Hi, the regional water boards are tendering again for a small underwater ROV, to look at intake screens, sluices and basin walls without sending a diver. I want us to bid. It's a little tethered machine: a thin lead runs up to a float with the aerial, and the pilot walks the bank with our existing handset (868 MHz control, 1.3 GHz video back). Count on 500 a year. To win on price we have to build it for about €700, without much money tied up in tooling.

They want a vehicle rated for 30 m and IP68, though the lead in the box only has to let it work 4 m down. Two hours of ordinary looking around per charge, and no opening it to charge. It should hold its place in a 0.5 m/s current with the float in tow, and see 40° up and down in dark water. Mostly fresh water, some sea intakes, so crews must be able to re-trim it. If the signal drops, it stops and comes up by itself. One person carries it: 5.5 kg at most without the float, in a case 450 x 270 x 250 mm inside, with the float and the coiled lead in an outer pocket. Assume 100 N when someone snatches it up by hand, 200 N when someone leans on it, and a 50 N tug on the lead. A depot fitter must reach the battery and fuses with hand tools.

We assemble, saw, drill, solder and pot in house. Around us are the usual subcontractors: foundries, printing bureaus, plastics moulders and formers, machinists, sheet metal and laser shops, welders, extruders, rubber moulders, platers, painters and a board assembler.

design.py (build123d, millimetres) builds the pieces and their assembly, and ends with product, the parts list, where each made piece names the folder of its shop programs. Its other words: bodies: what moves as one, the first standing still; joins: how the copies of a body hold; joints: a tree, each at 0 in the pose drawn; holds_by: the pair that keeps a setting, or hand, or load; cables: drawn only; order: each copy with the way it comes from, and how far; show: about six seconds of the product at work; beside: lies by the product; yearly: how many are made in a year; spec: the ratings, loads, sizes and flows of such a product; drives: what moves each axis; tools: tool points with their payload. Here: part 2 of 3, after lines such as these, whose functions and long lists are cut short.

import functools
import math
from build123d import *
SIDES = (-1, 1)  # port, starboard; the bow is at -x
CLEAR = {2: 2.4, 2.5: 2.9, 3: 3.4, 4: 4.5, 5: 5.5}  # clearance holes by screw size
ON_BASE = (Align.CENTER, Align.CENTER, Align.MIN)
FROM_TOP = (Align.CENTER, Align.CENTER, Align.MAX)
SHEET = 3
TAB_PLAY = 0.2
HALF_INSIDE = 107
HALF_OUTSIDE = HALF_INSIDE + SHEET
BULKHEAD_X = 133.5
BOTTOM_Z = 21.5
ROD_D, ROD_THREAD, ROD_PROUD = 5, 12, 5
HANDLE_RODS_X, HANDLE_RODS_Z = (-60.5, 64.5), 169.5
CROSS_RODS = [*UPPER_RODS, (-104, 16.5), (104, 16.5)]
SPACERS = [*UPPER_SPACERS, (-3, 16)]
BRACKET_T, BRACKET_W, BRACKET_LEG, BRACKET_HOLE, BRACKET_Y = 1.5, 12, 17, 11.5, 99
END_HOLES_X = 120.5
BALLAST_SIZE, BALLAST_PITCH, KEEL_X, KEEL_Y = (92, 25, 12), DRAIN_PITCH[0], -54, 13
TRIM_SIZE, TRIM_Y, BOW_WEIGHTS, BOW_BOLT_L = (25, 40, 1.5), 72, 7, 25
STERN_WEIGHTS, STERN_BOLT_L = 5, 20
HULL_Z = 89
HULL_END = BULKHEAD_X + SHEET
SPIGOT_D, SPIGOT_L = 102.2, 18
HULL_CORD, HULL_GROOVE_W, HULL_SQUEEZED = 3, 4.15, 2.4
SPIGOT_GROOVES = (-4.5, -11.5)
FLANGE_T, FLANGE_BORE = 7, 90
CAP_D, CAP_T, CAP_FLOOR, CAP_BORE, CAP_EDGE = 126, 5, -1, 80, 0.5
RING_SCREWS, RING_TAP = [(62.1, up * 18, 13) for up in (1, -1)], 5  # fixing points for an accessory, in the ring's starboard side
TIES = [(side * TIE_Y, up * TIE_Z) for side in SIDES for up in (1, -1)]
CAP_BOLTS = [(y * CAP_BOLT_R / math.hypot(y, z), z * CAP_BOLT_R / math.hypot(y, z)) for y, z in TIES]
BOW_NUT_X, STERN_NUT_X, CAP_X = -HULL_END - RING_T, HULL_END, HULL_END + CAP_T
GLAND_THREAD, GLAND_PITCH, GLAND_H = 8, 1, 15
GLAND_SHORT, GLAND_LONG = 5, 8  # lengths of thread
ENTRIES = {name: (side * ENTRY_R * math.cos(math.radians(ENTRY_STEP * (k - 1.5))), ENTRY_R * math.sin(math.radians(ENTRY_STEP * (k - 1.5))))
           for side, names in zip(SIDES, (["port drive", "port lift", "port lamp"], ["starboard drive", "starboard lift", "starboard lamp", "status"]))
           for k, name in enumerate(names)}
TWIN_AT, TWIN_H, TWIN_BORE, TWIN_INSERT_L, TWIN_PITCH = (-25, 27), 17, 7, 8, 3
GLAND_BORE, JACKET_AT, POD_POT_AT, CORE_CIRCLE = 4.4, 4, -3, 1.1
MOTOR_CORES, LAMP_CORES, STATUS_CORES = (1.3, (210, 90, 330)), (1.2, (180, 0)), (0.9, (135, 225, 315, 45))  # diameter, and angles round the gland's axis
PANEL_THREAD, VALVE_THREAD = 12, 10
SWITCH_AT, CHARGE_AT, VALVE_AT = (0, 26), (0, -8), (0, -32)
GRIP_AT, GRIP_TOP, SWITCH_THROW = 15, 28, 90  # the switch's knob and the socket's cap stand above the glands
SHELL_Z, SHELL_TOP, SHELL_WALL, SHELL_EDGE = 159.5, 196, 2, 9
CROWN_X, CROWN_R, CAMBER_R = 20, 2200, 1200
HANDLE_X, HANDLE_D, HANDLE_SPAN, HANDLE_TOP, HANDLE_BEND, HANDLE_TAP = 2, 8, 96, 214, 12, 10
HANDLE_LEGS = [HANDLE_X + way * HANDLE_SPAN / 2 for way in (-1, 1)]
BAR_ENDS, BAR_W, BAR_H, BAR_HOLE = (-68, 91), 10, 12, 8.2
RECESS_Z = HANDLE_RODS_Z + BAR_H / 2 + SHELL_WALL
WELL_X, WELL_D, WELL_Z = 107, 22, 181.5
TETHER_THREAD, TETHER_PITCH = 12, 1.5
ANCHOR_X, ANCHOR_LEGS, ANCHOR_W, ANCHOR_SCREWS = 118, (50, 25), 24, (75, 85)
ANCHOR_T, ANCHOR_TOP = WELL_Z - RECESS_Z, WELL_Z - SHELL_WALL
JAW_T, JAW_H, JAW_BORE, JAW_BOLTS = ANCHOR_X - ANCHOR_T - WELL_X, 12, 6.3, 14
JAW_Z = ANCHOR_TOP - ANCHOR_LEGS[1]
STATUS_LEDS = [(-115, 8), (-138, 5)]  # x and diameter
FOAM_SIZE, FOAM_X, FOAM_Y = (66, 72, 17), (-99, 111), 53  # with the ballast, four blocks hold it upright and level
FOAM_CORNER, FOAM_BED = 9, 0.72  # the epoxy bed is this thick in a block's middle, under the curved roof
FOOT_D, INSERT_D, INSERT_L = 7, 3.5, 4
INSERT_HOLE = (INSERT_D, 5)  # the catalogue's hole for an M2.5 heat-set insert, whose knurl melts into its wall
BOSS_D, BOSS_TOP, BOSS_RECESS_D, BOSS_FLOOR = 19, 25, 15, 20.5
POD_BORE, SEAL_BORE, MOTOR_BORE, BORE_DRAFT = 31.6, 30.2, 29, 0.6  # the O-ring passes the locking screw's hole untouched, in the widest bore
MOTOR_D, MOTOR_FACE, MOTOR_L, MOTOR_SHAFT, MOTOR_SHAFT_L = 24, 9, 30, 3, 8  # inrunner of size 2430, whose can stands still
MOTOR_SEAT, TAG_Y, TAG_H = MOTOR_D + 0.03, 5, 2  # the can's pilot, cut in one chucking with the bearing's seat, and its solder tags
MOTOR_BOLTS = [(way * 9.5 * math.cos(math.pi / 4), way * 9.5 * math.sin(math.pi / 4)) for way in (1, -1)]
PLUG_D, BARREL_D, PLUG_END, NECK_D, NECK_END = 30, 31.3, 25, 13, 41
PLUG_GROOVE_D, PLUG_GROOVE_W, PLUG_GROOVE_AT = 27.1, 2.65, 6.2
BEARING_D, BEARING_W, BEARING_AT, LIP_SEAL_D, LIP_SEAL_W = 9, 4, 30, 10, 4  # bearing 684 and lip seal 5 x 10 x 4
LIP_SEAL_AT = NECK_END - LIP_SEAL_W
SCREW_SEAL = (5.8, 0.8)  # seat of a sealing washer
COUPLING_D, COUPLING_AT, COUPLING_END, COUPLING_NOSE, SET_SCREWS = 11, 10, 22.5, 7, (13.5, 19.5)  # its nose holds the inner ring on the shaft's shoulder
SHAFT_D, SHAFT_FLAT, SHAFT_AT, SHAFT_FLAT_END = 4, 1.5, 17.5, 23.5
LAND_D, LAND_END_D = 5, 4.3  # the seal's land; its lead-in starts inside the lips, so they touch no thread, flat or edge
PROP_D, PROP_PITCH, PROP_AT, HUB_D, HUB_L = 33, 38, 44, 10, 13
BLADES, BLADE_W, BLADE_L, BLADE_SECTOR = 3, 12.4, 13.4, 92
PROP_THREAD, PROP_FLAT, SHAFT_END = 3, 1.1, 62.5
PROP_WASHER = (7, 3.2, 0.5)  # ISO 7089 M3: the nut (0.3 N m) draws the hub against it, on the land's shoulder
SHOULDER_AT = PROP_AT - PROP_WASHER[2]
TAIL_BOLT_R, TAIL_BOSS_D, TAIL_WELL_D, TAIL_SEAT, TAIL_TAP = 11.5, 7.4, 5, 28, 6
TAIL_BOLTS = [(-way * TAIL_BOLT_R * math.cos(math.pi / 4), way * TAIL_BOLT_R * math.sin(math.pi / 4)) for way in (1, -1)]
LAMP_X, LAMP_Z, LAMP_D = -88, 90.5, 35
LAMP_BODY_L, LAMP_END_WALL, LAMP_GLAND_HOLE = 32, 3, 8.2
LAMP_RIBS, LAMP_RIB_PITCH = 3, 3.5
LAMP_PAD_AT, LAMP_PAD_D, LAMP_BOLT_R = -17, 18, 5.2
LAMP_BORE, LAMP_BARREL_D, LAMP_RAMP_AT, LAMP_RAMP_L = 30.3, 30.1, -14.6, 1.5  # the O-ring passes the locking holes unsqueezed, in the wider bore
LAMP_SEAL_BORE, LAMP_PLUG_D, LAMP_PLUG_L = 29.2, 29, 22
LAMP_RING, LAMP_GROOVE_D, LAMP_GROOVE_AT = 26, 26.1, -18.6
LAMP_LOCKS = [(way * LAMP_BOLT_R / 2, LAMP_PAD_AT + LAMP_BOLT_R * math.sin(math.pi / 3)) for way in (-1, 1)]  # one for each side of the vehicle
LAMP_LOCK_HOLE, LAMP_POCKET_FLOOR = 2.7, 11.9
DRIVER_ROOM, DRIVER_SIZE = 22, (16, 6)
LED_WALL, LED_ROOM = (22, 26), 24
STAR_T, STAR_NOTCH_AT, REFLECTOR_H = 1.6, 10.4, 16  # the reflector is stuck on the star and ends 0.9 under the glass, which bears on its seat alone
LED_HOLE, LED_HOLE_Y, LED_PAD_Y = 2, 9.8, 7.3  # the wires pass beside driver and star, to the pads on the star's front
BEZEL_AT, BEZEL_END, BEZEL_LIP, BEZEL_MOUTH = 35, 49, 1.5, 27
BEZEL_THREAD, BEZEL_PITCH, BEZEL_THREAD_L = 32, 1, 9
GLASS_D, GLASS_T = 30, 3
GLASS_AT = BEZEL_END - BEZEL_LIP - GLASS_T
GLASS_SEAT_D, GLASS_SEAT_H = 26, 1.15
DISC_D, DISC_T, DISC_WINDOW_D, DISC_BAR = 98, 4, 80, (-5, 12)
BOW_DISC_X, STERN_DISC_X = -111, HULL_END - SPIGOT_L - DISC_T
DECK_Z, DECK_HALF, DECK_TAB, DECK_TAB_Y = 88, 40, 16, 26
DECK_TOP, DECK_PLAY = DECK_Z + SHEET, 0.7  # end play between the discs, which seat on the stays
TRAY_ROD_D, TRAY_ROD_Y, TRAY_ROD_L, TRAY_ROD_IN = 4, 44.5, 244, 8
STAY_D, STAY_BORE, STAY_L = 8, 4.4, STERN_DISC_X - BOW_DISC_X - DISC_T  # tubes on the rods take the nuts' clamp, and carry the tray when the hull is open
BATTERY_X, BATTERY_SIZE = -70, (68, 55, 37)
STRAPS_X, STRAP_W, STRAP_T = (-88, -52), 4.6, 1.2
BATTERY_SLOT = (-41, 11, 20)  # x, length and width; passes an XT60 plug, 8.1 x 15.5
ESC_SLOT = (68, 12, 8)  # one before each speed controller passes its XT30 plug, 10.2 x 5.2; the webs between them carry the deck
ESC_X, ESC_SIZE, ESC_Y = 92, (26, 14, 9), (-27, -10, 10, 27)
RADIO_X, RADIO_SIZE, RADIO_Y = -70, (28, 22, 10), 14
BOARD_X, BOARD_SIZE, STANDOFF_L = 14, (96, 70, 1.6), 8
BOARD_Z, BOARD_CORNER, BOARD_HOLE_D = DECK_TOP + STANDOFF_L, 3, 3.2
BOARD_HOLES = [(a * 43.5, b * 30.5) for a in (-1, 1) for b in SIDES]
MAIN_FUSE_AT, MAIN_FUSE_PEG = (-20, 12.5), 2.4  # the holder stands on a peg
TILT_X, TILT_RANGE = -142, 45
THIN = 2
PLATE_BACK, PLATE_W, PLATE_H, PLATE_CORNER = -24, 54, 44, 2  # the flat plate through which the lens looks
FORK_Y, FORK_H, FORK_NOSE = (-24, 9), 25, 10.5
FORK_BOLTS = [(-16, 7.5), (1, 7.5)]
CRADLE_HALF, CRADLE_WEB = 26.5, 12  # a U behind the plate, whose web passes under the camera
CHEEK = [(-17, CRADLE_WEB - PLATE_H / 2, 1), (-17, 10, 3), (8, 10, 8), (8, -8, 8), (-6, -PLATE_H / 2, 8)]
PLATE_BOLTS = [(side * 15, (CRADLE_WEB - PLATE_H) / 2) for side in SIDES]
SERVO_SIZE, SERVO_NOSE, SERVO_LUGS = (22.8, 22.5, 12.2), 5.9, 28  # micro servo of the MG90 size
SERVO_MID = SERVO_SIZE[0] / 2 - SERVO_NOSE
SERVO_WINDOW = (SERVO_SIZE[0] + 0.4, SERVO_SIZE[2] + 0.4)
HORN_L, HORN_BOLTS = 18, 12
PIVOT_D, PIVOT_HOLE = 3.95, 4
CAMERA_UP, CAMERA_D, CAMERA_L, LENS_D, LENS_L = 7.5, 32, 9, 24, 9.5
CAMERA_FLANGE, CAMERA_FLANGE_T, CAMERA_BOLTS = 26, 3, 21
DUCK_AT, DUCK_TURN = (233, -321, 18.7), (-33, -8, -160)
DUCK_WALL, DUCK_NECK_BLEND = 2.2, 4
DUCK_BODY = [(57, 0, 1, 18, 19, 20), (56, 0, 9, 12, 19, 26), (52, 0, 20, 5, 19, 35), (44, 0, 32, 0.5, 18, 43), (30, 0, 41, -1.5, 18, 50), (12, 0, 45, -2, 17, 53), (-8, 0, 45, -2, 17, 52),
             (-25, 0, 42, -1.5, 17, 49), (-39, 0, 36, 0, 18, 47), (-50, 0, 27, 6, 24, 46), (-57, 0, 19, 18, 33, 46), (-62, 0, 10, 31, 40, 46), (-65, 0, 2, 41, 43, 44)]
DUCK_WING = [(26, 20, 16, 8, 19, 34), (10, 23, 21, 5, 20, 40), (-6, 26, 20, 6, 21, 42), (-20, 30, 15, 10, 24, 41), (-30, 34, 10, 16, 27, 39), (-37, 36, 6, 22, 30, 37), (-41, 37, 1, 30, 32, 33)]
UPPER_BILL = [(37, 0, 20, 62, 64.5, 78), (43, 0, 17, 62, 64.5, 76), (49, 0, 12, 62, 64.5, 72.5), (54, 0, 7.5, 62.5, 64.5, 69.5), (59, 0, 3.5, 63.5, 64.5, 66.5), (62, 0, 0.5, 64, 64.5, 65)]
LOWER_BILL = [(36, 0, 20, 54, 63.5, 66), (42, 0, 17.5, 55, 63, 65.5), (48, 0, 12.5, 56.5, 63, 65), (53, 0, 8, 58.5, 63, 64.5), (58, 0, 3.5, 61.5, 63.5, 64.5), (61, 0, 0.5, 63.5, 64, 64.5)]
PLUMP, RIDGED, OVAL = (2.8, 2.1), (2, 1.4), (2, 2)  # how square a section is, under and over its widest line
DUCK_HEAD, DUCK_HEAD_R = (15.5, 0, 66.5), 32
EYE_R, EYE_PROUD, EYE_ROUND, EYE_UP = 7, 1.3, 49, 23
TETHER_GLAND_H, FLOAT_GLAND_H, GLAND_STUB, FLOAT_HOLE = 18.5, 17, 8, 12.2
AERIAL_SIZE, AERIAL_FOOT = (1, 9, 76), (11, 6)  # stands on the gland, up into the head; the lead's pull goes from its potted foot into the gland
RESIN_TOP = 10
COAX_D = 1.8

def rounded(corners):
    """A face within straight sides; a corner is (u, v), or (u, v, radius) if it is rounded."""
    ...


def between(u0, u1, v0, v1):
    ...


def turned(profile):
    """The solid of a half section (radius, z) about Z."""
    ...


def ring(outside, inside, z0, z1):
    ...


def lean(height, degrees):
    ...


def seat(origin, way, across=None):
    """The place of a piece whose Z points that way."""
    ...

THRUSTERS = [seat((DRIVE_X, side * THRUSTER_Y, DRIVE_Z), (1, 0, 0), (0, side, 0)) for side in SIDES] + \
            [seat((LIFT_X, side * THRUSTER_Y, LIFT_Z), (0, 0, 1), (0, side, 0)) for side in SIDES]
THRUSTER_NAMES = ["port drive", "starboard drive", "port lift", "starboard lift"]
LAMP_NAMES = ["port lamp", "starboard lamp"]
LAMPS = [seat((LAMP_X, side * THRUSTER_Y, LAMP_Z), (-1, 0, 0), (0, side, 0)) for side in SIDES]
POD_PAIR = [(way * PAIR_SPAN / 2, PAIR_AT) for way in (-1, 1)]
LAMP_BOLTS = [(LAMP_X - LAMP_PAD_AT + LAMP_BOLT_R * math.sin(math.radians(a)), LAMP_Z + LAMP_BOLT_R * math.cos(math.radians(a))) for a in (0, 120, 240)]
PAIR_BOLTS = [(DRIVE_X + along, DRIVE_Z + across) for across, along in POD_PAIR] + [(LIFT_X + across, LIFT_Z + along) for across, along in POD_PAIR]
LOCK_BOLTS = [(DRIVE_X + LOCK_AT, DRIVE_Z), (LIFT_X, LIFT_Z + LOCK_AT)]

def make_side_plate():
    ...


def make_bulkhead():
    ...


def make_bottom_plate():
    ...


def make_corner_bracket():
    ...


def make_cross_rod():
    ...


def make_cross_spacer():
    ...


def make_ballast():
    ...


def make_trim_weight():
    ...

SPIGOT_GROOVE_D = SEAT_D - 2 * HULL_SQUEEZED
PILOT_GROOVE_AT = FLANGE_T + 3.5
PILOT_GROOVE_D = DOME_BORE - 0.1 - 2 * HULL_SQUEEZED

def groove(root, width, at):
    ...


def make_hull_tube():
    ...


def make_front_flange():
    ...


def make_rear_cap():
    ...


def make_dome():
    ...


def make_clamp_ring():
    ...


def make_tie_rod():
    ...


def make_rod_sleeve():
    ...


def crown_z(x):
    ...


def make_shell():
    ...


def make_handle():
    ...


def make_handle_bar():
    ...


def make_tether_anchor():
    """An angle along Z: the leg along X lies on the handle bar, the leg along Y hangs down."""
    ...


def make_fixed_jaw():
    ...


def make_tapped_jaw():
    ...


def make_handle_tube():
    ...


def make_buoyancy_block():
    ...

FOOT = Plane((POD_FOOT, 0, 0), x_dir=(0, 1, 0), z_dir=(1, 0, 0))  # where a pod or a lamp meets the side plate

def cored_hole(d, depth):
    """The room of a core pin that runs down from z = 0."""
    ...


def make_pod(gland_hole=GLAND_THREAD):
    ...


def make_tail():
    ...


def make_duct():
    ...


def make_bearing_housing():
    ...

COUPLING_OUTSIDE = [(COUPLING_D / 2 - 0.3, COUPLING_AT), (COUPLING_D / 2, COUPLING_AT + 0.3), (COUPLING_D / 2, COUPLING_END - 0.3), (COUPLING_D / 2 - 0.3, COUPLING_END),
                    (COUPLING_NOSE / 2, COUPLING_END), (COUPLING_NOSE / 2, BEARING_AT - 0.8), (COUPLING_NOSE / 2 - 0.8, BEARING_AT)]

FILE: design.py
def make_coupling():
    with BuildPart() as part:
        add(turned([(MOTOR_SHAFT / 2, COUPLING_AT), *COUPLING_OUTSIDE, (MOTOR_SHAFT / 2, BEARING_AT)]))
        with Locations((0, 0, BEARING_AT)):
            Hole(SHAFT_D / 2, BEARING_AT - SHAFT_AT + 0.5)
        with Locations(*[seat((COUPLING_D / 2, 0, z), (1, 0, 0)) for z in SET_SCREWS]):
            Hole(3 / 2, COUPLING_D / 2)
    return part.part


SHAFT_R, LAND_R, LAND_AT = SHAFT_D / 2 - 0.005, LAND_D / 2 - 0.01, BEARING_AT + BEARING_W
LEAD_IN_AT = SHOULDER_AT - lean(LAND_R - LAND_END_D / 2, 70)
SHAFT_OUTSIDE = [(SHAFT_R - 0.3, SHAFT_AT), (SHAFT_R, SHAFT_AT + 0.3), (SHAFT_R, LAND_AT), (LAND_R, LAND_AT), (LAND_R, LEAD_IN_AT), (LAND_END_D / 2, SHOULDER_AT),
                 (PROP_THREAD / 2, SHOULDER_AT), (PROP_THREAD / 2, SHAFT_END - 0.4), (PROP_THREAD / 2 - 0.3, SHAFT_END)]
SHAFT_FLATS = [(SHAFT_AT, SHAFT_FLAT_END, SHAFT_FLAT), (PROP_AT - 0.2, SHAFT_END, PROP_FLAT)]


def make_propeller_shaft():
    with BuildPart() as part:
        add(turned([(0, SHAFT_AT), *SHAFT_OUTSIDE, (0, SHAFT_END)]))
        with BuildSketch(Plane.XZ):
            for start, end, height in SHAFT_FLATS:
                add(between(height, LAND_D, start, end))
        extrude(amount=LAND_D, both=True, mode=Mode.SUBTRACT)
    return part.part


def under_blades(hand, reach):
    """What lies under a propeller's parting, which climbs through the middle of each blade and falls again in the gap behind it."""
    rise, step = hand * PROP_PITCH * BLADE_SECTOR / 720, 360 / BLADES
    ramps = []
    for k in range(BLADES):
        for start, angle, first in ((k * step - BLADE_SECTOR / 2, BLADE_SECTOR, -rise), (k * step + BLADE_SECTOR / 2, step - BLADE_SECTOR, rise)):
            rails = [Edge.make_helix(abs(2 * rise) * 360 / angle, abs(2 * rise), r, lefthand=first > 0) for r in (HUB_D / 2 - 1.5, reach)]
            ramp = Pos(0, 0, -abs(rise)) * Rot(0, 0, start + angle * (first > 0)) * Face.make_surface_from_curves(*rails)
            ramps.append(Solid.extrude(ramp, (0, 0, -60)))
    return ramps


def propeller(hand):
    """Three blades of constant pitch on a hub with a flatted bore; z = 0 is the hub's middle."""
    twist = 140
    rise = PROP_PITCH * twist / 360
    with BuildPart() as blade:
        section = rounded([(3, -0.9), (PROP_D / 2 + 1, -1.8), (PROP_D / 2 + 1, 1.8), (3, 0.9)]).face()
        add(Solid.extrude_linear_with_rotation(Pos(0, 0, -rise / 2) * Rot(0, 0, -hand * twist / 2) * section, (0, 0, -rise / 2), (0, 0, rise), hand * twist))
        with BuildSketch():
            with Locations(((PROP_D - BLADE_L) / 2, 0)):
                Ellipse(BLADE_L / 2, BLADE_W / 2)
        extrude(amount=HUB_L, both=True, mode=Mode.INTERSECT)
    draft = lean(HUB_L, BORE_DRAFT)
    with BuildPart() as part:
        Cone(HUB_D / 2, HUB_D / 2 + draft, HUB_L, rotation=(0, 0, 60))
        add(Solid.fuse(*under_blades(hand, HUB_D)), mode=Mode.INTERSECT)
        Cone(HUB_D / 2 - draft, HUB_D / 2 - 2 * draft, HUB_L, rotation=(0, 0, 60))
        with PolarLocations(0, BLADES):
            add(blade.part)
        with BuildSketch():
            Circle(PROP_THREAD / 2 + 0.02)
            add(between(PROP_FLAT + 0.02, PROP_THREAD, -PROP_THREAD, PROP_THREAD), mode=Mode.SUBTRACT)
        extrude(amount=HUB_L, both=True, taper=-BORE_DRAFT, mode=Mode.SUBTRACT)
    return part.part


def make_right_propeller():
    return propeller(1)


def make_left_propeller():
    return propeller(-1)


# ---------------------------------------------------------------- lamps

def lamp_room():
    """The bore of a lamp: the seat of the head's barrel, a ramp, and the seal's bore."""
    floor, ramp_end = LAMP_END_WALL - LAMP_BODY_L, LAMP_RAMP_AT - LAMP_RAMP_L
    mouth = LAMP_BORE / 2 + lean(-1 - LAMP_RAMP_AT, BORE_DRAFT)
    return turned([(0, 0), (mouth + 0.3, 0), (mouth, -1), (LAMP_BORE / 2, LAMP_RAMP_AT), (LAMP_SEAL_BORE / 2 + lean(ramp_end + LAMP_PLUG_L, BORE_DRAFT), ramp_end),
                   (LAMP_SEAL_BORE / 2 + lean(floor + LAMP_PLUG_L, BORE_DRAFT), floor, 2), (0, floor)])


def make_lamp_body():
    with BuildPart() as part:
        add(turned([(0, 0), (LAMP_D / 2, 0), (LAMP_D / 2, -LAMP_BODY_L, 3), (0, -LAMP_BODY_L)]))
        with Locations(*[(0, 0, -2 - k * LAMP_RIB_PITCH) for k in range(LAMP_RIBS)]):
            add(turned([(LAMP_D / 2 - 0.8, -0.4), (LAMP_D / 2 + 0.8, -1), (LAMP_D / 2 + 0.8, 1), (LAMP_D / 2 - 0.8, 0.4)]), mode=Mode.SUBTRACT)
        with BuildSketch(FOOT):
            with Locations((0, LAMP_PAD_AT)):
                Circle(LAMP_PAD_D / 2)
        extrude(amount=-9, taper=-1)
        add(lamp_room(), mode=Mode.SUBTRACT)
        Hole(LAMP_GLAND_HOLE / 2)
        with Locations(FOOT * Pos(0, LAMP_PAD_AT)):
            add(cored_hole(*INSERT_HOLE), mode=Mode.SUBTRACT)
            with PolarLocations(LAMP_BOLT_R, 6):  # three for each side of the vehicle
                add(cored_hole(*INSERT_HOLE), mode=Mode.SUBTRACT)
        with Locations(*[FOOT * Pos(*at, -INSERT_HOLE[1]) for at in LAMP_LOCKS]):
            add(cored_hole(LAMP_LOCK_HOLE, 3), mode=Mode.SUBTRACT)
    return part.part


HEAD_SHOULDER, HEAD_FACE = BEZEL_AT - 0.3, GLASS_AT - GLASS_SEAT_H
HEAD_PLUG = [(LAMP_PLUG_D / 2 - 0.4, -LAMP_PLUG_L), (LAMP_PLUG_D / 2, 1 - LAMP_PLUG_L), (LAMP_PLUG_D / 2, LAMP_RAMP_AT - LAMP_RAMP_L + 0.3), (LAMP_BARREL_D / 2, LAMP_RAMP_AT + 0.3),
             (LAMP_BARREL_D / 2, 0), (LAMP_D / 2 - 0.3, 0), (LAMP_D / 2, 0.3)]
HEAD_NOSE = [(LAMP_D / 2, HEAD_SHOULDER), (BEZEL_THREAD / 2, HEAD_SHOULDER), (BEZEL_THREAD / 2, HEAD_FACE - 0.7), (BEZEL_THREAD / 2 - 0.7, HEAD_FACE),
             (GLASS_SEAT_D / 2, HEAD_FACE), (GLASS_SEAT_D / 2, GLASS_AT)]
HEAD_RELIEF = (BEZEL_THREAD - 1.6, 2, HEAD_SHOULDER + 1)


def make_lamp_head():
    with BuildPart() as part:
        add(turned([(0, -LAMP_PLUG_L), *HEAD_PLUG, *HEAD_NOSE, (0, GLASS_AT)]))
        add(groove(LAMP_GROOVE_D, PLUG_GROOVE_W, LAMP_GROOVE_AT), mode=Mode.SUBTRACT)
        add(groove(*HEAD_RELIEF), mode=Mode.SUBTRACT)
        with Locations((0, 0, GLASS_AT)):
            Hole(LED_ROOM / 2, GLASS_AT - LED_WALL[1])
        with Locations(seat((0, 0, -LAMP_PLUG_L), (0, 0, -1))):
            Hole(DRIVER_ROOM / 2, LAMP_PLUG_L + LED_WALL[0])
        with Locations(*[(0, side * LED_HOLE_Y, LED_WALL[1]) for side in SIDES]):
            Hole(LED_HOLE / 2, LED_WALL[1] - LED_WALL[0])
        with Locations(*[seat((LAMP_D / 2, y, z), (1, 0, 0)) for y, z in LAMP_LOCKS]):
            Hole(CLEAR[2.5] / 2, LAMP_D / 2 - LAMP_POCKET_FLOOR)
    return part.part


BEZEL_OUTSIDE = [(LAMP_D / 2, BEZEL_AT), (LAMP_D / 2, BEZEL_END - 0.8), (LAMP_D / 2 - 0.8, BEZEL_END)]
BEZEL_CORE = BEZEL_THREAD - BEZEL_PITCH


def make_lamp_bezel():
    lip = BEZEL_END - BEZEL_LIP
    with BuildPart() as part:
        add(turned([*BEZEL_OUTSIDE, (BEZEL_MOUTH / 2, BEZEL_END), (BEZEL_MOUTH / 2, lip), (BEZEL_CORE / 2, lip), (BEZEL_CORE / 2, BEZEL_AT + BEZEL_THREAD_L),
                    (BEZEL_THREAD / 2, BEZEL_AT + BEZEL_THREAD_L), (BEZEL_THREAD / 2, BEZEL_AT)]))
    return part.part


# ---------------------------------------------------------------- tray and camera head

def make_tray_disc():
    with BuildPart() as part:
        with BuildSketch() as sketch:
            Circle(DISC_D / 2)
            Circle(DISC_WINDOW_D / 2, mode=Mode.SUBTRACT)
            add(between(-DISC_WINDOW_D / 2 - 2, DISC_WINDOW_D / 2 + 2, DISC_BAR[0], DISC_BAR[1] - 6))
            add(rounded([(-24, 0), (9, 0), (9, DISC_BAR[1], 3), (-24, DISC_BAR[1], 3)]))
            with Locations(*[(side * DECK_TAB_Y, DECK_Z + SHEET / 2 - HULL_Z) for side in SIDES]):
                Rectangle(DECK_TAB + 2 * TAB_PLAY, SHEET + 2 * TAB_PLAY, mode=Mode.SUBTRACT)
            with Locations(*FORK_BOLTS):
                Circle(CLEAR[3] / 2, mode=Mode.SUBTRACT)
            with Locations(*[(side * TRAY_ROD_Y, 0) for side in SIDES]):
                Circle(CLEAR[TRAY_ROD_D] / 2, mode=Mode.SUBTRACT)
        extrude(amount=DISC_T)
    return part.part


def make_tray_deck():
    with BuildPart() as part:
        with BuildSketch():
            add(between(BOW_DISC_X + DISC_T + DECK_PLAY, STERN_DISC_X, -DECK_HALF, DECK_HALF))
            for side in SIDES:
                add(between(BOW_DISC_X + 0.5, STERN_DISC_X + DISC_T - 0.5, side * DECK_TAB_Y - DECK_TAB / 2, side * DECK_TAB_Y + DECK_TAB / 2))
            for (x, length, width), places in ((BATTERY_SLOT, [0]), (ESC_SLOT, ESC_Y)):
                with Locations(*[(x, y) for y in places]):
                    RectangleRounded(length, width, 3, mode=Mode.SUBTRACT)
            with Locations(*[(x, side * (BATTERY_SIZE[1] + SHEET) / 2) for x in STRAPS_X for side in SIDES]):
                Rectangle(STRAP_W + 1.4, SHEET, mode=Mode.SUBTRACT)
            with Locations(*[(BOARD_X + x, y) for x, y in BOARD_HOLES]):
                Circle(CLEAR[3] / 2, mode=Mode.SUBTRACT)
        extrude(amount=SHEET)
    return part.part


def make_tray_stay():
    with BuildPart() as part:
        Cylinder(STAY_D / 2, STAY_L, align=ON_BASE)
        Hole(STAY_BORE / 2)
    return part.part


def make_control_board():
    with BuildPart() as part:
        with BuildSketch():
            RectangleRounded(*BOARD_SIZE[:2], BOARD_CORNER)
            with Locations(*BOARD_HOLES):
                Circle(BOARD_HOLE_D / 2, mode=Mode.SUBTRACT)
            with Locations(MAIN_FUSE_AT):
                Circle(MAIN_FUSE_PEG / 2, mode=Mode.SUBTRACT)
        extrude(amount=BOARD_SIZE[2])
    return part.part


def channel(back, tips, y0, y1, height):
    """A strip bent to a U, standing along Z: the outside of its back at x = back, its arms between y0 and y1."""
    inside = back + math.copysign(THIN, tips - back)
    with BuildPart() as part:
        with BuildSketch():
            add(rounded([(tips, y0), (back, y0, 2 * THIN), (back, y1, 2 * THIN), (tips, y1), (tips, y1 - THIN), (inside, y1 - THIN, THIN), (inside, y0 + THIN, THIN), (tips, y0 + THIN)]))
        extrude(amount=height / 2, both=True)
    return part.part


FORK_BACK = BOW_DISC_X - TILT_X
SERVO_BOLTS = [SERVO_MID + way * SERVO_LUGS / 2 for way in (-1, 1)]
CAMERA_HOLES = [(side * CAMERA_BOLTS / 2, up * CAMERA_BOLTS / 2) for side in SIDES for up in (-1, 1)]


def make_camera_fork():
    with BuildPart() as part:
        add(channel(FORK_BACK, -FORK_H / 2, *FORK_Y, FORK_H))
        fillet(part.edges().filter_by(Axis.Y).group_by(Axis.X)[0], FORK_NOSE)
        with Locations(*[seat((FORK_BACK, y, z), (1, 0, 0)) for y, z in FORK_BOLTS]):
            Hole(CLEAR[3] / 2, THIN)
        with Locations((SERVO_MID, FORK_Y[1], 0)):
            Box(SERVO_WINDOW[0], 3 * THIN, SERVO_WINDOW[1], mode=Mode.SUBTRACT)
        with Locations(*[seat((x, FORK_Y[1], 0), (0, 1, 0)) for x in SERVO_BOLTS]):
            Hole(2 / 2, THIN)
        with Locations(seat((0, FORK_Y[0], 0), (0, -1, 0))):
            Hole(3 / 2, THIN)
    return part.part


def make_camera_cradle():
    with BuildPart() as part:
        add(channel(PLATE_BACK, PLATE_W / 2, -CRADLE_HALF, CRADLE_HALF, 2 * PLATE_H))
        with BuildSketch(Plane.XZ):
            add(rounded([(PLATE_BACK, -PLATE_H / 2), (PLATE_BACK, CRADLE_WEB - PLATE_H / 2), *CHEEK]))
        extrude(amount=PLATE_W, both=True, mode=Mode.INTERSECT)
        with Locations(*[seat((PLATE_BACK, y, z), (-1, 0, 0)) for y, z in PLATE_BOLTS]):
            Hole(CLEAR[2] / 2, THIN)
        with Locations(seat((0, -CRADLE_HALF, 0), (0, -1, 0))):
            Hole(PIVOT_HOLE / 2, THIN)
        with Locations(*[seat((0, CRADLE_HALF, way * HORN_BOLTS / 2), (0, 1, 0)) for way in (-1, 1)]):
            Hole(CLEAR[2] / 2, THIN)
    return part.part


PLATE_TAPS = [*[(y, CAMERA_UP + z) for y, z in CAMERA_HOLES], *PLATE_BOLTS]


def camera_plate_outline():
    with BuildSketch() as sketch:
        RectangleRounded(PLATE_W, PLATE_H, PLATE_CORNER)
        with Locations((0, CAMERA_UP)):
            Circle(LENS_D / 2 + TAB_PLAY, mode=Mode.SUBTRACT)
    return sketch.sketch


def make_camera_plate():
    with BuildPart() as part:
        with BuildSketch():
            add(camera_plate_outline())
        extrude(amount=THIN)
        with Locations(*PLATE_TAPS):
            Hole(2 / 2)
    return part.part


# ---------------------------------------------------------------- float

def oval(x, y, half, low, mid, high, square):
    """One row as a face across X."""
    points, steps = [], 24
    for k in range(steps):
        across, up = math.sin(k * math.tau / steps), -math.cos(k * math.tau / steps)
        power, height = (square[1], high - mid) if up > 0 else (square[0], mid - low)
        reach = (abs(across) ** power + abs(up) ** power) ** (-1 / power)
        points.append(Vector(x, y + half * reach * across, mid + height * reach * up))
    return Face(Wire([Edge.make_spline(points, periodic=True, parameters=list(range(steps + 1)))]))


def sculpted(rows, square):
    with BuildPart() as part:
        loft([oval(*row, square) for row in rows])
    return part.part


@functools.cache
def duck_room():
    wall = DUCK_WALL
    rows = [(x - math.copysign(wall, x) * (abs(x) > 40), y, half - wall, low + wall, mid, high - wall) for x, y, half, low, mid, high in DUCK_BODY[1:-1]]
    with BuildPart() as part:
        add(sculpted(rows, PLUMP))
        split(bisect_by=Plane.XY.offset(wall))
        with Locations(DUCK_HEAD):
            Sphere(DUCK_HEAD_R - wall, rotation=(0, 0, 180))
    return part.part


def duck():
    """The wings grow out of the flanks and sweep up to free tips; the two halves of the bill meet in a point."""
    with BuildPart() as part:
        add(sculpted(DUCK_BODY, PLUMP))
        split(bisect_by=Plane.XY)
        with Locations(DUCK_HEAD):
            Sphere(DUCK_HEAD_R, rotation=(0, 0, 180))
        neck = [e for e in part.edges() if all(abs((e @ t - DUCK_HEAD).length - DUCK_HEAD_R) < 0.01 and (e @ t).Z < DUCK_HEAD[2] for t in (0, 0.5, 1))]
        fillet(neck, DUCK_NECK_BLEND)
        wing = sculpted(DUCK_WING, OVAL)
        add([wing, wing.mirror(Plane.XZ)])
        add(sculpted(UPPER_BILL, RIDGED))
        add(sculpted(LOWER_BILL, OVAL))
        with Locations(*[Pos(DUCK_HEAD) * Rot(0, 0, side * EYE_ROUND) * Rot(0, -EYE_UP, 0) * Pos(DUCK_HEAD_R + EYE_PROUD - EYE_R, 0, 0) for side in SIDES]):
            Sphere(EYE_R, rotation=(0, -90, 0))
        add(duck_room(), mode=Mode.SUBTRACT)
        Cylinder(FLOAT_HOLE / 2, 4 * DUCK_WALL, mode=Mode.SUBTRACT)
    return part.part


# ---------------------------------------------------------------- bought parts

def hexagon(across_flats, z0, z1):
    with BuildPart() as part:
        with BuildSketch(Plane.XY.offset(z0)):
            RegularPolygon(across_flats / 2, 6, major_radius=False)
        extrude(amount=z1 - z0)
    return part.part


@functools.cache
def cap_screw(d, length):
    head, key = {2: (3.8, 1.5), 2.5: (4.5, 2), 3: (5.5, 2.5), 4: (7, 3), 5: (8.5, 4)}[d]
    with BuildPart() as part:
        add(turned([(0, -length), (0.38 * d, -length), (d / 2, 0.12 * d - length), (d / 2, 0), (head / 2, 0), (head / 2, 0.9 * d), (head / 2 - 0.1 * d, d), (0, d)]))
        add(hexagon(key, 0.45 * d, d), mode=Mode.SUBTRACT)
    return part.part


def hexagon_bolt(length):
    with BuildPart() as part:
        add(nut(5, 8, 3.5))
        add(turned([(0, -length), (1.9, -length), (2.5, 0.6 - length), (2.5, 3.5), (0, 3.5)]))
    return part.part


def set_screw():
    with BuildPart() as part:
        add(turned([(0, -4), (1.15, -4), (1.5, -3.65), (1.5, 0), (0, 0)]))
        add(hexagon(1.5, -1.5, 0), mode=Mode.SUBTRACT)
    return part.part

def nut(d, across_flats, height):
    with BuildPart() as part:
        add(hexagon(across_flats, 0, height))
        flat, corner = across_flats / 2 - 0.05, 0.6 * across_flats
        add(turned([(d / 2, 0), (flat, 0), (corner, height / 6), (corner, 5 * height / 6), (flat, height), (d / 2, height)]), mode=Mode.INTERSECT)
    return part.part


def dome_nut():
    with BuildPart() as part:
        add(nut(5, 8, 4))
        add(turned([(2.5, 4), (3.8, 4), (3.8, 10, 3.7), (0, 10), (0, 6), (2.5, 6)]))
    return part.part


def lock_nut(d):
    across_flats, body, crown_d, height = {3: (5.5, 2.4, 5.2, 4), 4: (7, 3.2, 6.6, 5), 5: (8, 4.7, 7.5, 6.2)}[d]
    with BuildPart() as part:
        add(nut(d, across_flats, body))
        add(turned([(d / 2, body), (crown_d / 2, body), (crown_d / 2, height, 0.6), (d / 2, height)]))
    return part.part


@functools.cache
def o_ring(bore, cord):
    with BuildPart() as part:
        Torus((bore + cord) / 2, cord / 2)
    return part.part


def metal_gland(stub):
    with BuildPart() as part:
        add(turned([(0, -stub), (GLAND_THREAD / 2, -stub), (GLAND_THREAD / 2, 0), (4.6, 0), (4.6, 7), (5.3, 7), (5.3, GLAND_H, 1.8), (0, GLAND_H)]))
        add(nut(8, 11, 3))
        with Locations((0, 0, 6)):
            add(nut(8, 11, 7))
        Hole(GLAND_BORE / 2)
    return part.part


def core_places(cores):
    return [(CORE_CIRCLE * math.cos(math.radians(angle)), CORE_CIRCLE * math.sin(math.radians(angle))) for angle in cores[1]]


def potting(cores, start):
    """The epoxy in a gland's bore, up to the end of the jacket."""
    with BuildPart() as part:
        with BuildSketch(Plane.XY.offset(start)):
            Circle(GLAND_BORE / 2 - 0.02)
            with Locations(*core_places(cores)):
                Circle(cores[0] / 2, mode=Mode.SUBTRACT)
        extrude(amount=JACKET_AT - start)
    return part.part


def twin_gland():
    with BuildPart() as part:
        add(turned([(0, -GLAND_LONG), (PANEL_THREAD / 2, -GLAND_LONG), (PANEL_THREAD / 2, 7), (6.8, 7), (6.8, TWIN_H, 2), (0, TWIN_H)]))
        add(nut(PANEL_THREAD, 14, 3))
        with Locations((0, 0, 6)):
            add(nut(PANEL_THREAD, 14, 8))
        Hole(TWIN_BORE / 2)
    return part.part


def nylon_gland(height):
    with BuildPart() as part:
        add(turned([(0, -GLAND_STUB), (TETHER_THREAD / 2, -GLAND_STUB), (TETHER_THREAD / 2, 5.5), (7.4, 5.5), (7.4, height, 3), (0, height)]))
        add(hexagon(15, 0, 3.5))
        with Locations((0, 0, 6)):
            add(nut(12, 15, height - 10))
        Hole(TWIN_BORE / 2)
    return part.part


def twin_insert(length):
    with BuildPart() as part:
        Cylinder(TWIN_BORE / 2, length, align=ON_BASE)
        with GridLocations(TWIN_PITCH, 0, 2, 1):
            Hole(COAX_D / 2)
    return part.part


MOTOR_BACK = MOTOR_FACE - MOTOR_L


def motor_stator():
    with BuildPart() as part:
        add(turned([(1.55, MOTOR_FACE), (MOTOR_D / 2 - 0.4, MOTOR_FACE), (MOTOR_D / 2, MOTOR_FACE - 0.4), (MOTOR_D / 2, MOTOR_BACK + 1), (MOTOR_D / 2 - 1, MOTOR_BACK),
                    (1.55, MOTOR_BACK), (1.55, MOTOR_BACK + 3), (6, MOTOR_BACK + 3), (6, MOTOR_FACE - 3), (1.55, MOTOR_FACE - 3)]))
        with Locations((0, TAG_Y, MOTOR_BACK)):
            Box(6, 3, TAG_H, align=FROM_TOP)
        with Locations(*[(x, y, MOTOR_FACE) for x, y in MOTOR_BOLTS]):
            Hole(3 / 2, 5)
    return part.part


def motor_rotor():
    r, tip = MOTOR_SHAFT / 2, MOTOR_FACE + MOTOR_SHAFT_L
    return turned([(0, tip), (r, tip), (r, MOTOR_FACE - 3.1), (5.7, MOTOR_FACE - 3.1), (5.7, MOTOR_BACK + 3.1), (r, MOTOR_BACK + 3.1), (r, MOTOR_BACK), (0, MOTOR_BACK)])


def lip_seal():
    return turned([(LAND_R, 3.2), (LAND_R, 2.7), (3, 1.6), (LAND_R, 0.8), (LAND_R, 0.4), (3.4, 0.4), (3.4, 0), (LIP_SEAL_D / 2, 0), (LIP_SEAL_D / 2, LIP_SEAL_W),
                   (4.2, LIP_SEAL_W), (4.2, 1.5), (3.6, 1.5), (3.3, 3.2)])


def power_led():
    with BuildPart() as part:
        add(hexagon(19, 0, STAR_T))
        with PolarLocations(STAR_NOTCH_AT, 6, start_angle=30):
            Hole(2.2)
        add(turned([(0, STAR_T), (4, STAR_T), (4, 4), (2.8, 4), (2.8, 6.8, 2.7), (0, 6.8)]))
        with Locations(*[(0, side * LED_PAD_Y, STAR_T) for side in SIDES]):
            Box(2.4, 1.4, 1.2, align=ON_BASE)
    return part.part


def reflector():
    return turned([(4.2, 0), (6, 0), (LED_ROOM / 2 - 0.1, REFLECTOR_H - 3), (LED_ROOM / 2 - 0.1, REFLECTOR_H), (LED_ROOM / 2 - 1, REFLECTOR_H), (4.2, 1)])


def disc(d, height):
    return turned([(0, 0), (d / 2, 0), (d / 2, height), (0, height)])


def status_led(d):
    return turned([(0, 0), (d / 2 + 0.4, 0), (d / 2 + 0.4, 1), (d / 2, 1), (d / 2, d + 3.6, d / 2 - 0.1), (0, d + 3.6)])


def fluted(d):
    """A grip for finger and thumb."""
    with BuildPart() as part:
        add(turned([(0, GRIP_AT), (d / 2, GRIP_AT), (d / 2, GRIP_TOP, 1), (0, GRIP_TOP)]))
        with PolarLocations(d / 2 + 0.8, 8):
            Hole(1.5)
    return part.part


def main_switch():
    with BuildPart() as part:
        add(turned([(0, -16), (5, -16), (5, -9), (PANEL_THREAD / 2, -9), (PANEL_THREAD / 2, 0), (5, 0), (5, GRIP_AT), (2.05, GRIP_AT), (2.05, 0), (0, 0)]))
        add(nut(4.1, 14, 3))
    return part.part


def switch_knob():
    with BuildPart() as part:
        add(fluted(16))
        Cylinder(2, GRIP_AT, align=ON_BASE)
    return part.part


def charging_socket():
    with BuildPart() as part:
        add(turned([(0, -12), (4, -12), (4, -9), (PANEL_THREAD / 2, -9), (PANEL_THREAD / 2, GRIP_AT), (0, GRIP_AT)]))
        add(hexagon(15, 0, 3))
        add(fluted(15))
    return part.part


def relief_valve():
    with BuildPart() as part:
        add(turned([(0, -GLAND_LONG), (VALVE_THREAD / 2, -GLAND_LONG), (VALVE_THREAD / 2, 7), (6, 7), (6, 12, 1), (0, 12)]))
        add(hexagon(14, 0, 6))
        add(hexagon(4, 9, 12), mode=Mode.SUBTRACT)
    return part.part


def module(size, radius):
    """A shrink-wrapped or cased electronic unit that stands on z = 0."""
    with BuildPart() as part:
        Box(*size, align=ON_BASE)
        fillet(part.edges().filter_by(Axis.X), radius)
    return part.part


def aerial():
    with BuildPart() as part:
        Box(*AERIAL_SIZE, align=ON_BASE)
        fillet(part.edges().filter_by(Axis.X).group_by(Axis.Z)[-1], 3)
        Cylinder(AERIAL_FOOT[0] / 2, AERIAL_FOOT[1], align=ON_BASE)
    return part.part


def float_resin():
    with BuildPart() as part:
        add(duck_room())
        split(bisect_by=Plane.XY.offset(RESIN_TOP), keep=Keep.BOTTOM)
        Cylinder(TETHER_THREAD / 2, GLAND_STUB, align=ON_BASE, mode=Mode.SUBTRACT)
        Hole(AERIAL_FOOT[0] / 2)
    return part.part


def battery_strap():
    half, low = BATTERY_SIZE[1] / 2, DECK_Z - BATTERY_SIZE[2]
    with BuildPart() as part:
        with BuildSketch(Plane.YZ):
            for grow, mode in ((STRAP_T, Mode.ADD), (0, Mode.SUBTRACT)):
                add(rounded([(-half - grow, low - grow, 9 + grow), (half + grow, low - grow, 9 + grow), (half + grow, DECK_TOP + grow), (-half - grow, DECK_TOP + grow)]), mode=mode)
        extrude(amount=STRAP_W / 2, both=True)
        with Locations((0, 0, DECK_TOP + STRAP_T)):
            Box(7.5, 8, 4.5, align=ON_BASE)
    return part.part


def standoff():
    with BuildPart() as part:
        add(hexagon(5.5, 0, STANDOFF_L))
        Hole(3 / 2)
    return part.part


SERVO_LUG_Y = FORK_Y[1] + 2.5
SERVO_TOP_Y = FORK_Y[1] + 6.5
HORN_Y = CRADLE_HALF - THIN


def servo_case():
    with BuildPart() as part:
        with Locations((SERVO_MID, SERVO_TOP_Y - SERVO_SIZE[1] / 2, 0)):
            Box(*SERVO_SIZE)
        with Locations((SERVO_MID, (FORK_Y[1] + SERVO_LUG_Y) / 2, 0)):
            Box(SERVO_LUGS + 4.4, SERVO_LUG_Y - FORK_Y[1], SERVO_SIZE[2])
        with Locations(seat((0, SERVO_TOP_Y, 0), (0, 1, 0))):
            add(ring(11.6, 4.9, 0, 4))
        with Locations(*[seat((x, SERVO_LUG_Y, 0), (0, 1, 0)) for x in SERVO_BOLTS]):
            Hole(2.2 / 2, 2.5)
    return part.part


def servo_horn():
    with BuildPart() as part:
        with Locations(seat((0, 0, 0), (0, 1, 0))):
            add(turned([(0, SERVO_TOP_Y), (2.4, SERVO_TOP_Y), (2.4, SERVO_TOP_Y + 4.2), (3.5, SERVO_TOP_Y + 4.2), (3.5, HORN_Y), (0, HORN_Y)]))
        with BuildSketch(Plane.XZ.offset(-HORN_Y)):
            SlotOverall(HORN_L, 6, rotation=90)
        extrude(amount=2.5)
        with Locations(*[seat((0, HORN_Y, way * HORN_BOLTS / 2), (0, 1, 0)) for way in (-1, 1)]):
            Hole(2 / 2, 2.5)
    return part.part


def pivot_screw():
    with BuildPart() as part:
        add(turned([(0, -7), (1.5, -7), (1.5, 0), (PIVOT_D / 2, 0), (PIVOT_D / 2, 3), (3, 3), (3, 5.5), (0, 5.5)]))
        add(hexagon(2, 3.7, 5.5), mode=Mode.SUBTRACT)
    return part.part


def camera():
    """Its flange bears on z = 0, and it looks along Z."""
    with BuildPart() as part:
        add(turned([(0, -CAMERA_L), (CAMERA_D / 2, -CAMERA_L, 1.5), (CAMERA_D / 2, 0), (LENS_D / 2, 0), (LENS_D / 2, LENS_L, 0.8), (LENS_D / 2 - 2.5, LENS_L),
                    (LENS_D / 4, LENS_L - 2), (0, LENS_L - 1)]))
        with BuildSketch():
            RectangleRounded(CAMERA_FLANGE, CAMERA_FLANGE, 2.5)
        extrude(amount=-CAMERA_FLANGE_T)
        with Locations(*[seat((*at, -CAMERA_L), (0, 0, -1)) for at in CAMERA_HOLES]):
            CounterBoreHole(2.2 / 2, 4.4 / 2, CAMERA_L - CAMERA_FLANGE_T, CAMERA_L)
    return part.part


# ---------------------------------------------------------------- assembly

UP, DOWN, FORE, AFT, PORT, STARBOARD = (0, 0, 1), (0, 0, -1), (-1, 0, 0), (1, 0, 0), (0, -1, 0), (0, 1, 0)
TILT = Pos(TILT_X, 0, HULL_Z)
PLATE = TILT * seat((PLATE_BACK, 0, 0), FORE, PORT)
BALLASTS = [seat((-END_HOLES_X, 0, BOTTOM_Z), UP, STARBOARD), *[Pos(KEEL_X, side * KEEL_Y, BOTTOM_Z) for side in SIDES]]
BOW_STACKS, STERN_STACK = [Pos(-END_HOLES_X, side * TRIM_Y, BOTTOM_Z + SHEET) for side in SIDES], seat((END_HOLES_X, 0, BOTTOM_Z), DOWN, AFT)
BRACKETS = [(end, side * BRACKET_Y) for end in (-1, 1) for side in SIDES]


def athwart(x, way=AFT, z=HULL_Z):
    """The place of a round piece on the hull's axis."""
    return seat((x, 0, z), way, STARBOARD)


def on_plates(places):
    """Places on the outside of the port plate, then of the starboard one."""
    return [seat((x, side * HALF_OUTSIDE, z), (0, side, 0)) for side in SIDES for x, z in places]


BOW, STERN = athwart(-HULL_END, FORE), athwart(HULL_END)
CAP_FACE = STERN * Pos(0, 0, CAP_T)
POD_GLAND = seat((0, -BOSS_FLOOR, 0), (0, -1, 0), (1, 0, 0))
LAMP_GLAND = seat((0, 0, -LAMP_BODY_L), DOWN, (1, 0, 0))
DUCK = Location(DUCK_AT, DUCK_TURN)


def under_roof(x, y):
    """The place of what is bonded under the shell's roof."""
    return seat((x, y, crown_z(x) - y ** 2 / (2 * CAMBER_R) - SHELL_WALL - FOAM_BED), (-(x - CROWN_X) / CROWN_R, -y / CAMBER_R, -1), AFT)


def status_z(x, d):
    return crown_z(x - d / 2 - 0.4) - SHELL_WALL - 1.05


if __name__ == "__main__":
    side_plate, bulkhead, bracket, cross_rod, spacer = make_side_plate(), make_bulkhead(), make_corner_bracket(), make_cross_rod(), make_cross_spacer()
    ballast, stay, tie_rod, sleeve, foam, tray_disc = make_ballast(), make_tray_stay(), make_tie_rod(), make_rod_sleeve(), make_buoyancy_block(), make_tray_disc()
    pod, tail, duct, housing, coupling, shaft = make_pod(), make_tail(), make_duct(), make_bearing_housing(), make_coupling(), make_propeller_shaft()
    right_propeller, left_propeller, lamp_body, lamp_head, bezel = make_right_propeller(), make_left_propeller(), make_lamp_body(), make_lamp_head(), make_lamp_bezel()
    acorn, nyloc, grub, gland, insert = dome_nut(), lock_nut(3), set_screw(), metal_gland(GLAND_SHORT), ring(INSERT_D, 2.5, -INSERT_L, 0)
    handle_tube, bolt, long_gland, thin_nut = make_handle_tube(), hexagon_bolt(12), metal_gland(GLAND_LONG), nut(GLAND_THREAD, 13, 4)
    rod_nut, tray_nut, thrust_washer = lock_nut(ROD_D), lock_nut(TRAY_ROD_D), ring(*PROP_WASHER[:2], 0, PROP_WASHER[2])
    stator, rotor, seal, inner_ring, outer_ring = motor_stator(), motor_rotor(), lip_seal(), ring(5.6, SHAFT_D, 0, BEARING_W), ring(BEARING_D, 5.7, 0, BEARING_W)
    led, cone, driver, glass = power_led(), reflector(), disc(*DRIVER_SIZE), disc(GLASS_D, GLASS_T)
    strap, esc, post, washer = battery_strap(), module(ESC_SIZE, 2), standoff(), ring(SCREW_SEAL[0] - 0.2, 3, -SCREW_SEAL[1], 0)
    tray_rod, trim_weight, trim_bolt = disc(TRAY_ROD_D, -TRAY_ROD_L), make_trim_weight(), hexagon_bolt(BOW_BOLT_L)
    pod_potting, hull_potting, lamp_potting = potting(MOTOR_CORES, POD_POT_AT), potting(MOTOR_CORES, -GLAND_LONG), potting(LAMP_CORES, -GLAND_LONG)
    gland_insert = twin_insert(TWIN_INSERT_L)
    assembly = Compound(children=[
        *[seat((0, y, 0), PORT, AFT) * side_plate for y in (-HALF_INSIDE, HALF_OUTSIDE)],  # Side plate
        *[athwart(x, z=0) * bulkhead for x in (-HULL_END, BULKHEAD_X)],  # Bulkhead
        Pos(0, 0, BOTTOM_Z) * make_bottom_plate(),  # Bottom plate-1
        *[seat((end * BULKHEAD_X, y, BOTTOM_Z + SHEET), UP, (-end, 0, 0)) * bracket for end, y in BRACKETS],  # Corner bracket
        *[seat((end * (BULKHEAD_X - BRACKET_HOLE), y, BOTTOM_Z), DOWN) * cap_screw(3, 10) for end, y in BRACKETS],  # Bracket screw
        *[seat((end * HULL_END, y, BOTTOM_Z + SHEET + BRACKET_HOLE), (end, 0, 0)) * cap_screw(3, 10) for end, y in BRACKETS],  # Bracket screw
        *[Pos(end * (BULKHEAD_X - BRACKET_HOLE), y, BOTTOM_Z + SHEET + BRACKET_T) * nyloc for end, y in BRACKETS],  # Bracket nut
        *[seat((end * (BULKHEAD_X - BRACKET_T), y, BOTTOM_Z + SHEET + BRACKET_HOLE), (-end, 0, 0)) * nyloc for end, y in BRACKETS],  # Bracket nut
        *[place * ballast for place in BALLASTS],  # Ballast
        *[place * Pos(way * BALLAST_PITCH / 2, 0, SHEET) * bolt for place in BALLASTS for way in (-1, 1)],  # Ballast bolt
        *[place * Pos(0, 0, k * TRIM_SIZE[2]) * trim_weight for place in BOW_STACKS for k in range(BOW_WEIGHTS)],  # Trim weight
        *[STERN_STACK * Pos(0, 0, k * TRIM_SIZE[2]) * trim_weight for k in range(STERN_WEIGHTS)],  # Trim weight
        *[place * Pos(0, 0, BOW_WEIGHTS * TRIM_SIZE[2]) * trim_bolt for place in BOW_STACKS],  # Trim bolt
        STERN_STACK * seat((0, 0, -SHEET), DOWN) * hexagon_bolt(STERN_BOLT_L),  # Stern trim bolt-1
        *[place * seat((0, 0, -SHEET), DOWN) * rod_nut for place in BOW_STACKS],  # Trim nut
        STERN_STACK * Pos(0, 0, STERN_WEIGHTS * TRIM_SIZE[2]) * rod_nut,  # Trim nut-3
        *[seat((x, 0, z), STARBOARD) * cross_rod for x, z in CROSS_RODS],  # Cross rod
        *[place * acorn for place in on_plates(CROSS_RODS)],  # Frame nut
        *[seat((x, 0, z), STARBOARD) * spacer for x, z in SPACERS],  # Cross spacer
        *[place * cap_screw(3, 10) for place in on_plates(SPACERS)],  # Spacer screw
        athwart(0) * make_hull_tube(),  # Hull tube-1
        BOW * make_front_flange(),  # Front flange-1
        BOW * Pos(0, 0, FLANGE_T) * make_dome(),  # Dome-1
        STERN * make_rear_cap(),  # Rear cap-1
        *[STERN * seat((*at, -SHEET), DOWN) * cap_screw(3, 8) for at in CAP_BOLTS],  # Cap screw
        *[end * Pos(0, 0, z) * o_ring(SPIGOT_GROOVE_D, HULL_CORD) for end in (BOW, STERN) for z in SPIGOT_GROOVES],  # Hull O-ring
        BOW * Pos(0, 0, PILOT_GROOVE_AT) * o_ring(PILOT_GROOVE_D, HULL_CORD),  # Dome O-ring-1
        BOW * make_clamp_ring(),  # Clamp ring-1
        *[BOW * seat(at, (1, 0, 0)) * cap_screw(2, 4) for at in RING_SCREWS],  # Ring screw
        *[athwart((BOW_NUT_X + STERN_NUT_X) / 2) * Pos(y, z) * tie_rod for y, z in TIES],  # Tie rod
        *[athwart(0) * Pos(y, z) * sleeve for y, z in TIES],  # Rod sleeve
        *[seat((x, y, HULL_Z + z), way) * acorn for x, way in ((BOW_NUT_X, FORE), (STERN_NUT_X, AFT)) for y, z in TIES],  # Tie nut
        *[seat((x, y, HULL_Z + z), way) * rod_nut for x, way in ((-BULKHEAD_X, AFT), (BULKHEAD_X, FORE)) for y, z in TIES],  # Rod nut
        *[CAP_FACE * Pos(at) * long_gland for at in ENTRIES.values()],  # Hull gland
        *[CAP_FACE * Pos(ENTRIES[name]) * hull_potting for name in THRUSTER_NAMES],  # Hull potting
        *[CAP_FACE * Pos(ENTRIES[name]) * lamp_potting for name in LAMP_NAMES],  # Lamp potting
        CAP_FACE * Pos(ENTRIES["status"]) * potting(STATUS_CORES, -GLAND_LONG),  # Status potting-1
        CAP_FACE * Pos(TWIN_AT) * twin_gland(),  # Twin gland-1
        CAP_FACE * Pos(*TWIN_AT, TWIN_H - TWIN_INSERT_L) * gland_insert,  # Gland insert-1
        CAP_FACE * Pos(*TWIN_AT, -GLAND_LONG) * twin_insert(GLAND_LONG + TWIN_H - TWIN_INSERT_L),  # Twin potting-1
        CAP_FACE * Pos(SWITCH_AT) * main_switch(),  # Main switch-1
        CAP_FACE * Pos(SWITCH_AT) * switch_knob(),  # Switch knob-1
        CAP_FACE * Pos(CHARGE_AT) * charging_socket(),  # Charging socket-1
        CAP_FACE * Pos(VALVE_AT) * relief_valve(),  # Relief valve-1
        make_shell(),  # Shell-1
        *[under_roof(x, side * FOAM_Y) * foam for x in FOAM_X for side in SIDES],  # Buoyancy block
        Pos(HANDLE_X, 0, RECESS_Z) * make_handle(),  # Handle-1
        Pos(0, 0, HANDLE_RODS_Z) * make_handle_bar(),  # Handle bar-1
        seat((ANCHOR_X, 0, ANCHOR_TOP), PORT, FORE) * make_tether_anchor(),  # Tether anchor-1
        Pos(WELL_X, 0, JAW_Z) * make_fixed_jaw(),  # Fixed jaw-1
        seat((WELL_X, 0, JAW_Z), UP, FORE) * make_tapped_jaw(),  # Tapped jaw-1
        Location((WELL_X, 0, JAW_Z), (0, 0, 45)) * twin_insert(JAW_H),  # Tether bush-1
        *[seat((ANCHOR_X, side * JAW_BOLTS / 2, JAW_Z + JAW_H / 2), AFT) * cap_screw(3, 18) for side in SIDES],  # Jaw screw
        *[seat((x, 0, HANDLE_RODS_Z - BAR_H / 2), DOWN) * cap_screw(4, 16) for x in ANCHOR_SCREWS],  # Anchor screw
        *[seat((x, 0, HANDLE_RODS_Z), STARBOARD) * handle_tube for x in HANDLE_RODS_X],  # Handle tube
        *[seat((x, 0, HANDLE_RODS_Z - BAR_H / 2), DOWN) * cap_screw(4, 20) for x in HANDLE_LEGS],  # Handle screw
        Pos(WELL_X, 0, WELL_Z) * nylon_gland(TETHER_GLAND_H),  # Tether gland-1
        Location((WELL_X, 0, WELL_Z + TETHER_GLAND_H - TWIN_INSERT_L), (0, 0, 45)) * gland_insert,  # Gland insert-2
        Pos(STATUS_LEDS[0][0], 0, status_z(*STATUS_LEDS[0])) * status_led(STATUS_LEDS[0][1]),  # Power light-1
        Pos(STATUS_LEDS[1][0], 0, status_z(*STATUS_LEDS[1])) * status_led(STATUS_LEDS[1][1]),  # Alarm light-1
        *[place * pod for place in THRUSTERS],  # Pod
        *[place * FOOT.location * Pos(at) * insert for place in THRUSTERS for at in POD_PAIR],  # Pod insert
        *[place * POD_GLAND * gland for place in THRUSTERS],  # Pod gland
        *[place * POD_GLAND * pod_potting for place in THRUSTERS],  # Pod potting
        *[place * housing for place in THRUSTERS],  # Bearing housing
        *[place * Pos(0, 0, PLUG_GROOVE_AT) * o_ring(27, 2) for place in THRUSTERS],  # Pod O-ring
        *[place * stator for place in THRUSTERS],  # Motor stator
        *[place * rotor for place in THRUSTERS],  # Motor rotor
        *[place * Pos(x, y, PLUG_END) * cap_screw(3, 20) for place in THRUSTERS for x, y in MOTOR_BOLTS],  # Motor screw
        *[place * Pos(x, y, PLUG_END) * washer for place in THRUSTERS for x, y in MOTOR_BOLTS],  # Sealing washer
        *[place * coupling for place in THRUSTERS],  # Coupling
        *[place * seat((COUPLING_D / 2, 0, z), (1, 0, 0)) * grub for place in THRUSTERS for z in SET_SCREWS],  # Set screw
        *[place * shaft for place in THRUSTERS],  # Propeller shaft
        *[place * Pos(0, 0, BEARING_AT) * inner_ring for place in THRUSTERS],  # Bearing inner ring
        *[place * Pos(0, 0, BEARING_AT) * outer_ring for place in THRUSTERS],  # Bearing outer ring
        *[place * Pos(0, 0, LIP_SEAL_AT) * seal for place in THRUSTERS],  # Lip seal
        *[place * Pos(0, 0, SHOULDER_AT) * thrust_washer for place in THRUSTERS],  # Propeller washer
        *[place * tail for place in THRUSTERS],  # Tail
        *[place * Pos(x, y, TAIL_SEAT) * cap_screw(2.5, 8) for place in THRUSTERS for x, y in TAIL_BOLTS],  # Tail screw
        *[place * duct for place in THRUSTERS],  # Duct
        *[place * Pos(0, 0, PROP_AT + HUB_L / 2) * left_propeller for place in THRUSTERS[0::2]],  # Left propeller
        *[place * Pos(0, 0, PROP_AT + HUB_L / 2) * right_propeller for place in THRUSTERS[1::2]],  # Right propeller
        *[place * Pos(0, 0, PROP_AT + HUB_L) * nyloc for place in THRUSTERS],  # Propeller nut
        *[place * cap_screw(2.5, 6) for place in on_plates(PAIR_BOLTS + LAMP_BOLTS[:2])],  # Mounting screw
        *[place * cap_screw(2.5, 12) for place in on_plates(LAMP_BOLTS[2:])],  # Lamp screw
        *[place * cap_screw(2.5, 14) for place in on_plates(LOCK_BOLTS)],  # Locking screw
        *[place * lamp_body for place in LAMPS],  # Lamp body
        *[seat((x, side * HALF_INSIDE, z), (0, side, 0)) * insert for side in SIDES for x, z in LAMP_BOLTS],  # Lamp insert
        *[place * LAMP_GLAND * long_gland for place in LAMPS],  # Lamp gland
        *[place * LAMP_GLAND * lamp_potting for place in LAMPS],  # Lamp potting
        *[place * Pos(0, 0, LAMP_END_WALL - LAMP_BODY_L) * thin_nut for place in LAMPS],  # Lamp nut
        *[place * lamp_head for place in LAMPS],  # Lamp head
        *[place * Pos(0, 0, LAMP_GROOVE_AT) * o_ring(LAMP_RING, 2) for place in LAMPS],  # Lamp O-ring
        *[place * Pos(0, 0, LED_WALL[0] - DRIVER_SIZE[1]) * driver for place in LAMPS],  # LED driver
        *[place * Pos(0, 0, LED_WALL[1]) * led for place in LAMPS],  # Power LED
        *[place * Pos(0, 0, LED_WALL[1] + STAR_T) * cone for place in LAMPS],  # Reflector
        *[place * Pos(0, 0, GLASS_AT - GLASS_SEAT_H / 2) * o_ring(GLASS_SEAT_D, 1.5) for place in LAMPS],  # Glass O-ring
        *[place * Pos(0, 0, GLASS_AT) * glass for place in LAMPS],  # Lamp glass
        *[place * bezel for place in LAMPS],  # Lamp bezel
        *[athwart(x) * tray_disc for x in (BOW_DISC_X, STERN_DISC_X)],  # Tray disc
        Pos(0, 0, DECK_Z) * make_tray_deck(),  # Tray deck-1
        *[athwart(HULL_END - SPIGOT_L + TRAY_ROD_IN) * Pos(side * TRAY_ROD_Y, 0) * tray_rod for side in SIDES],  # Tray rod
        *[seat((BOW_DISC_X, side * TRAY_ROD_Y, HULL_Z), FORE) * tray_nut for side in SIDES],  # Tray nut
        *[athwart(BOW_DISC_X + DISC_T) * Pos(side * TRAY_ROD_Y, 0) * stay for side in SIDES],  # Tray stay
        Pos(BATTERY_X, 0, DECK_Z - BATTERY_SIZE[2]) * module(BATTERY_SIZE, 9),  # Battery-1
        *[Pos(x, 0, 0) * strap for x in STRAPS_X],  # Battery strap
        *[Pos(ESC_X, y, DECK_Z - ESC_SIZE[2]) * esc for y in ESC_Y],  # Speed controller
        Pos(RADIO_X, -RADIO_Y, DECK_TOP) * module(RADIO_SIZE, 1),  # Receiver-1
        Pos(RADIO_X, RADIO_Y, DECK_TOP) * module(RADIO_SIZE, 1),  # Video sender-1
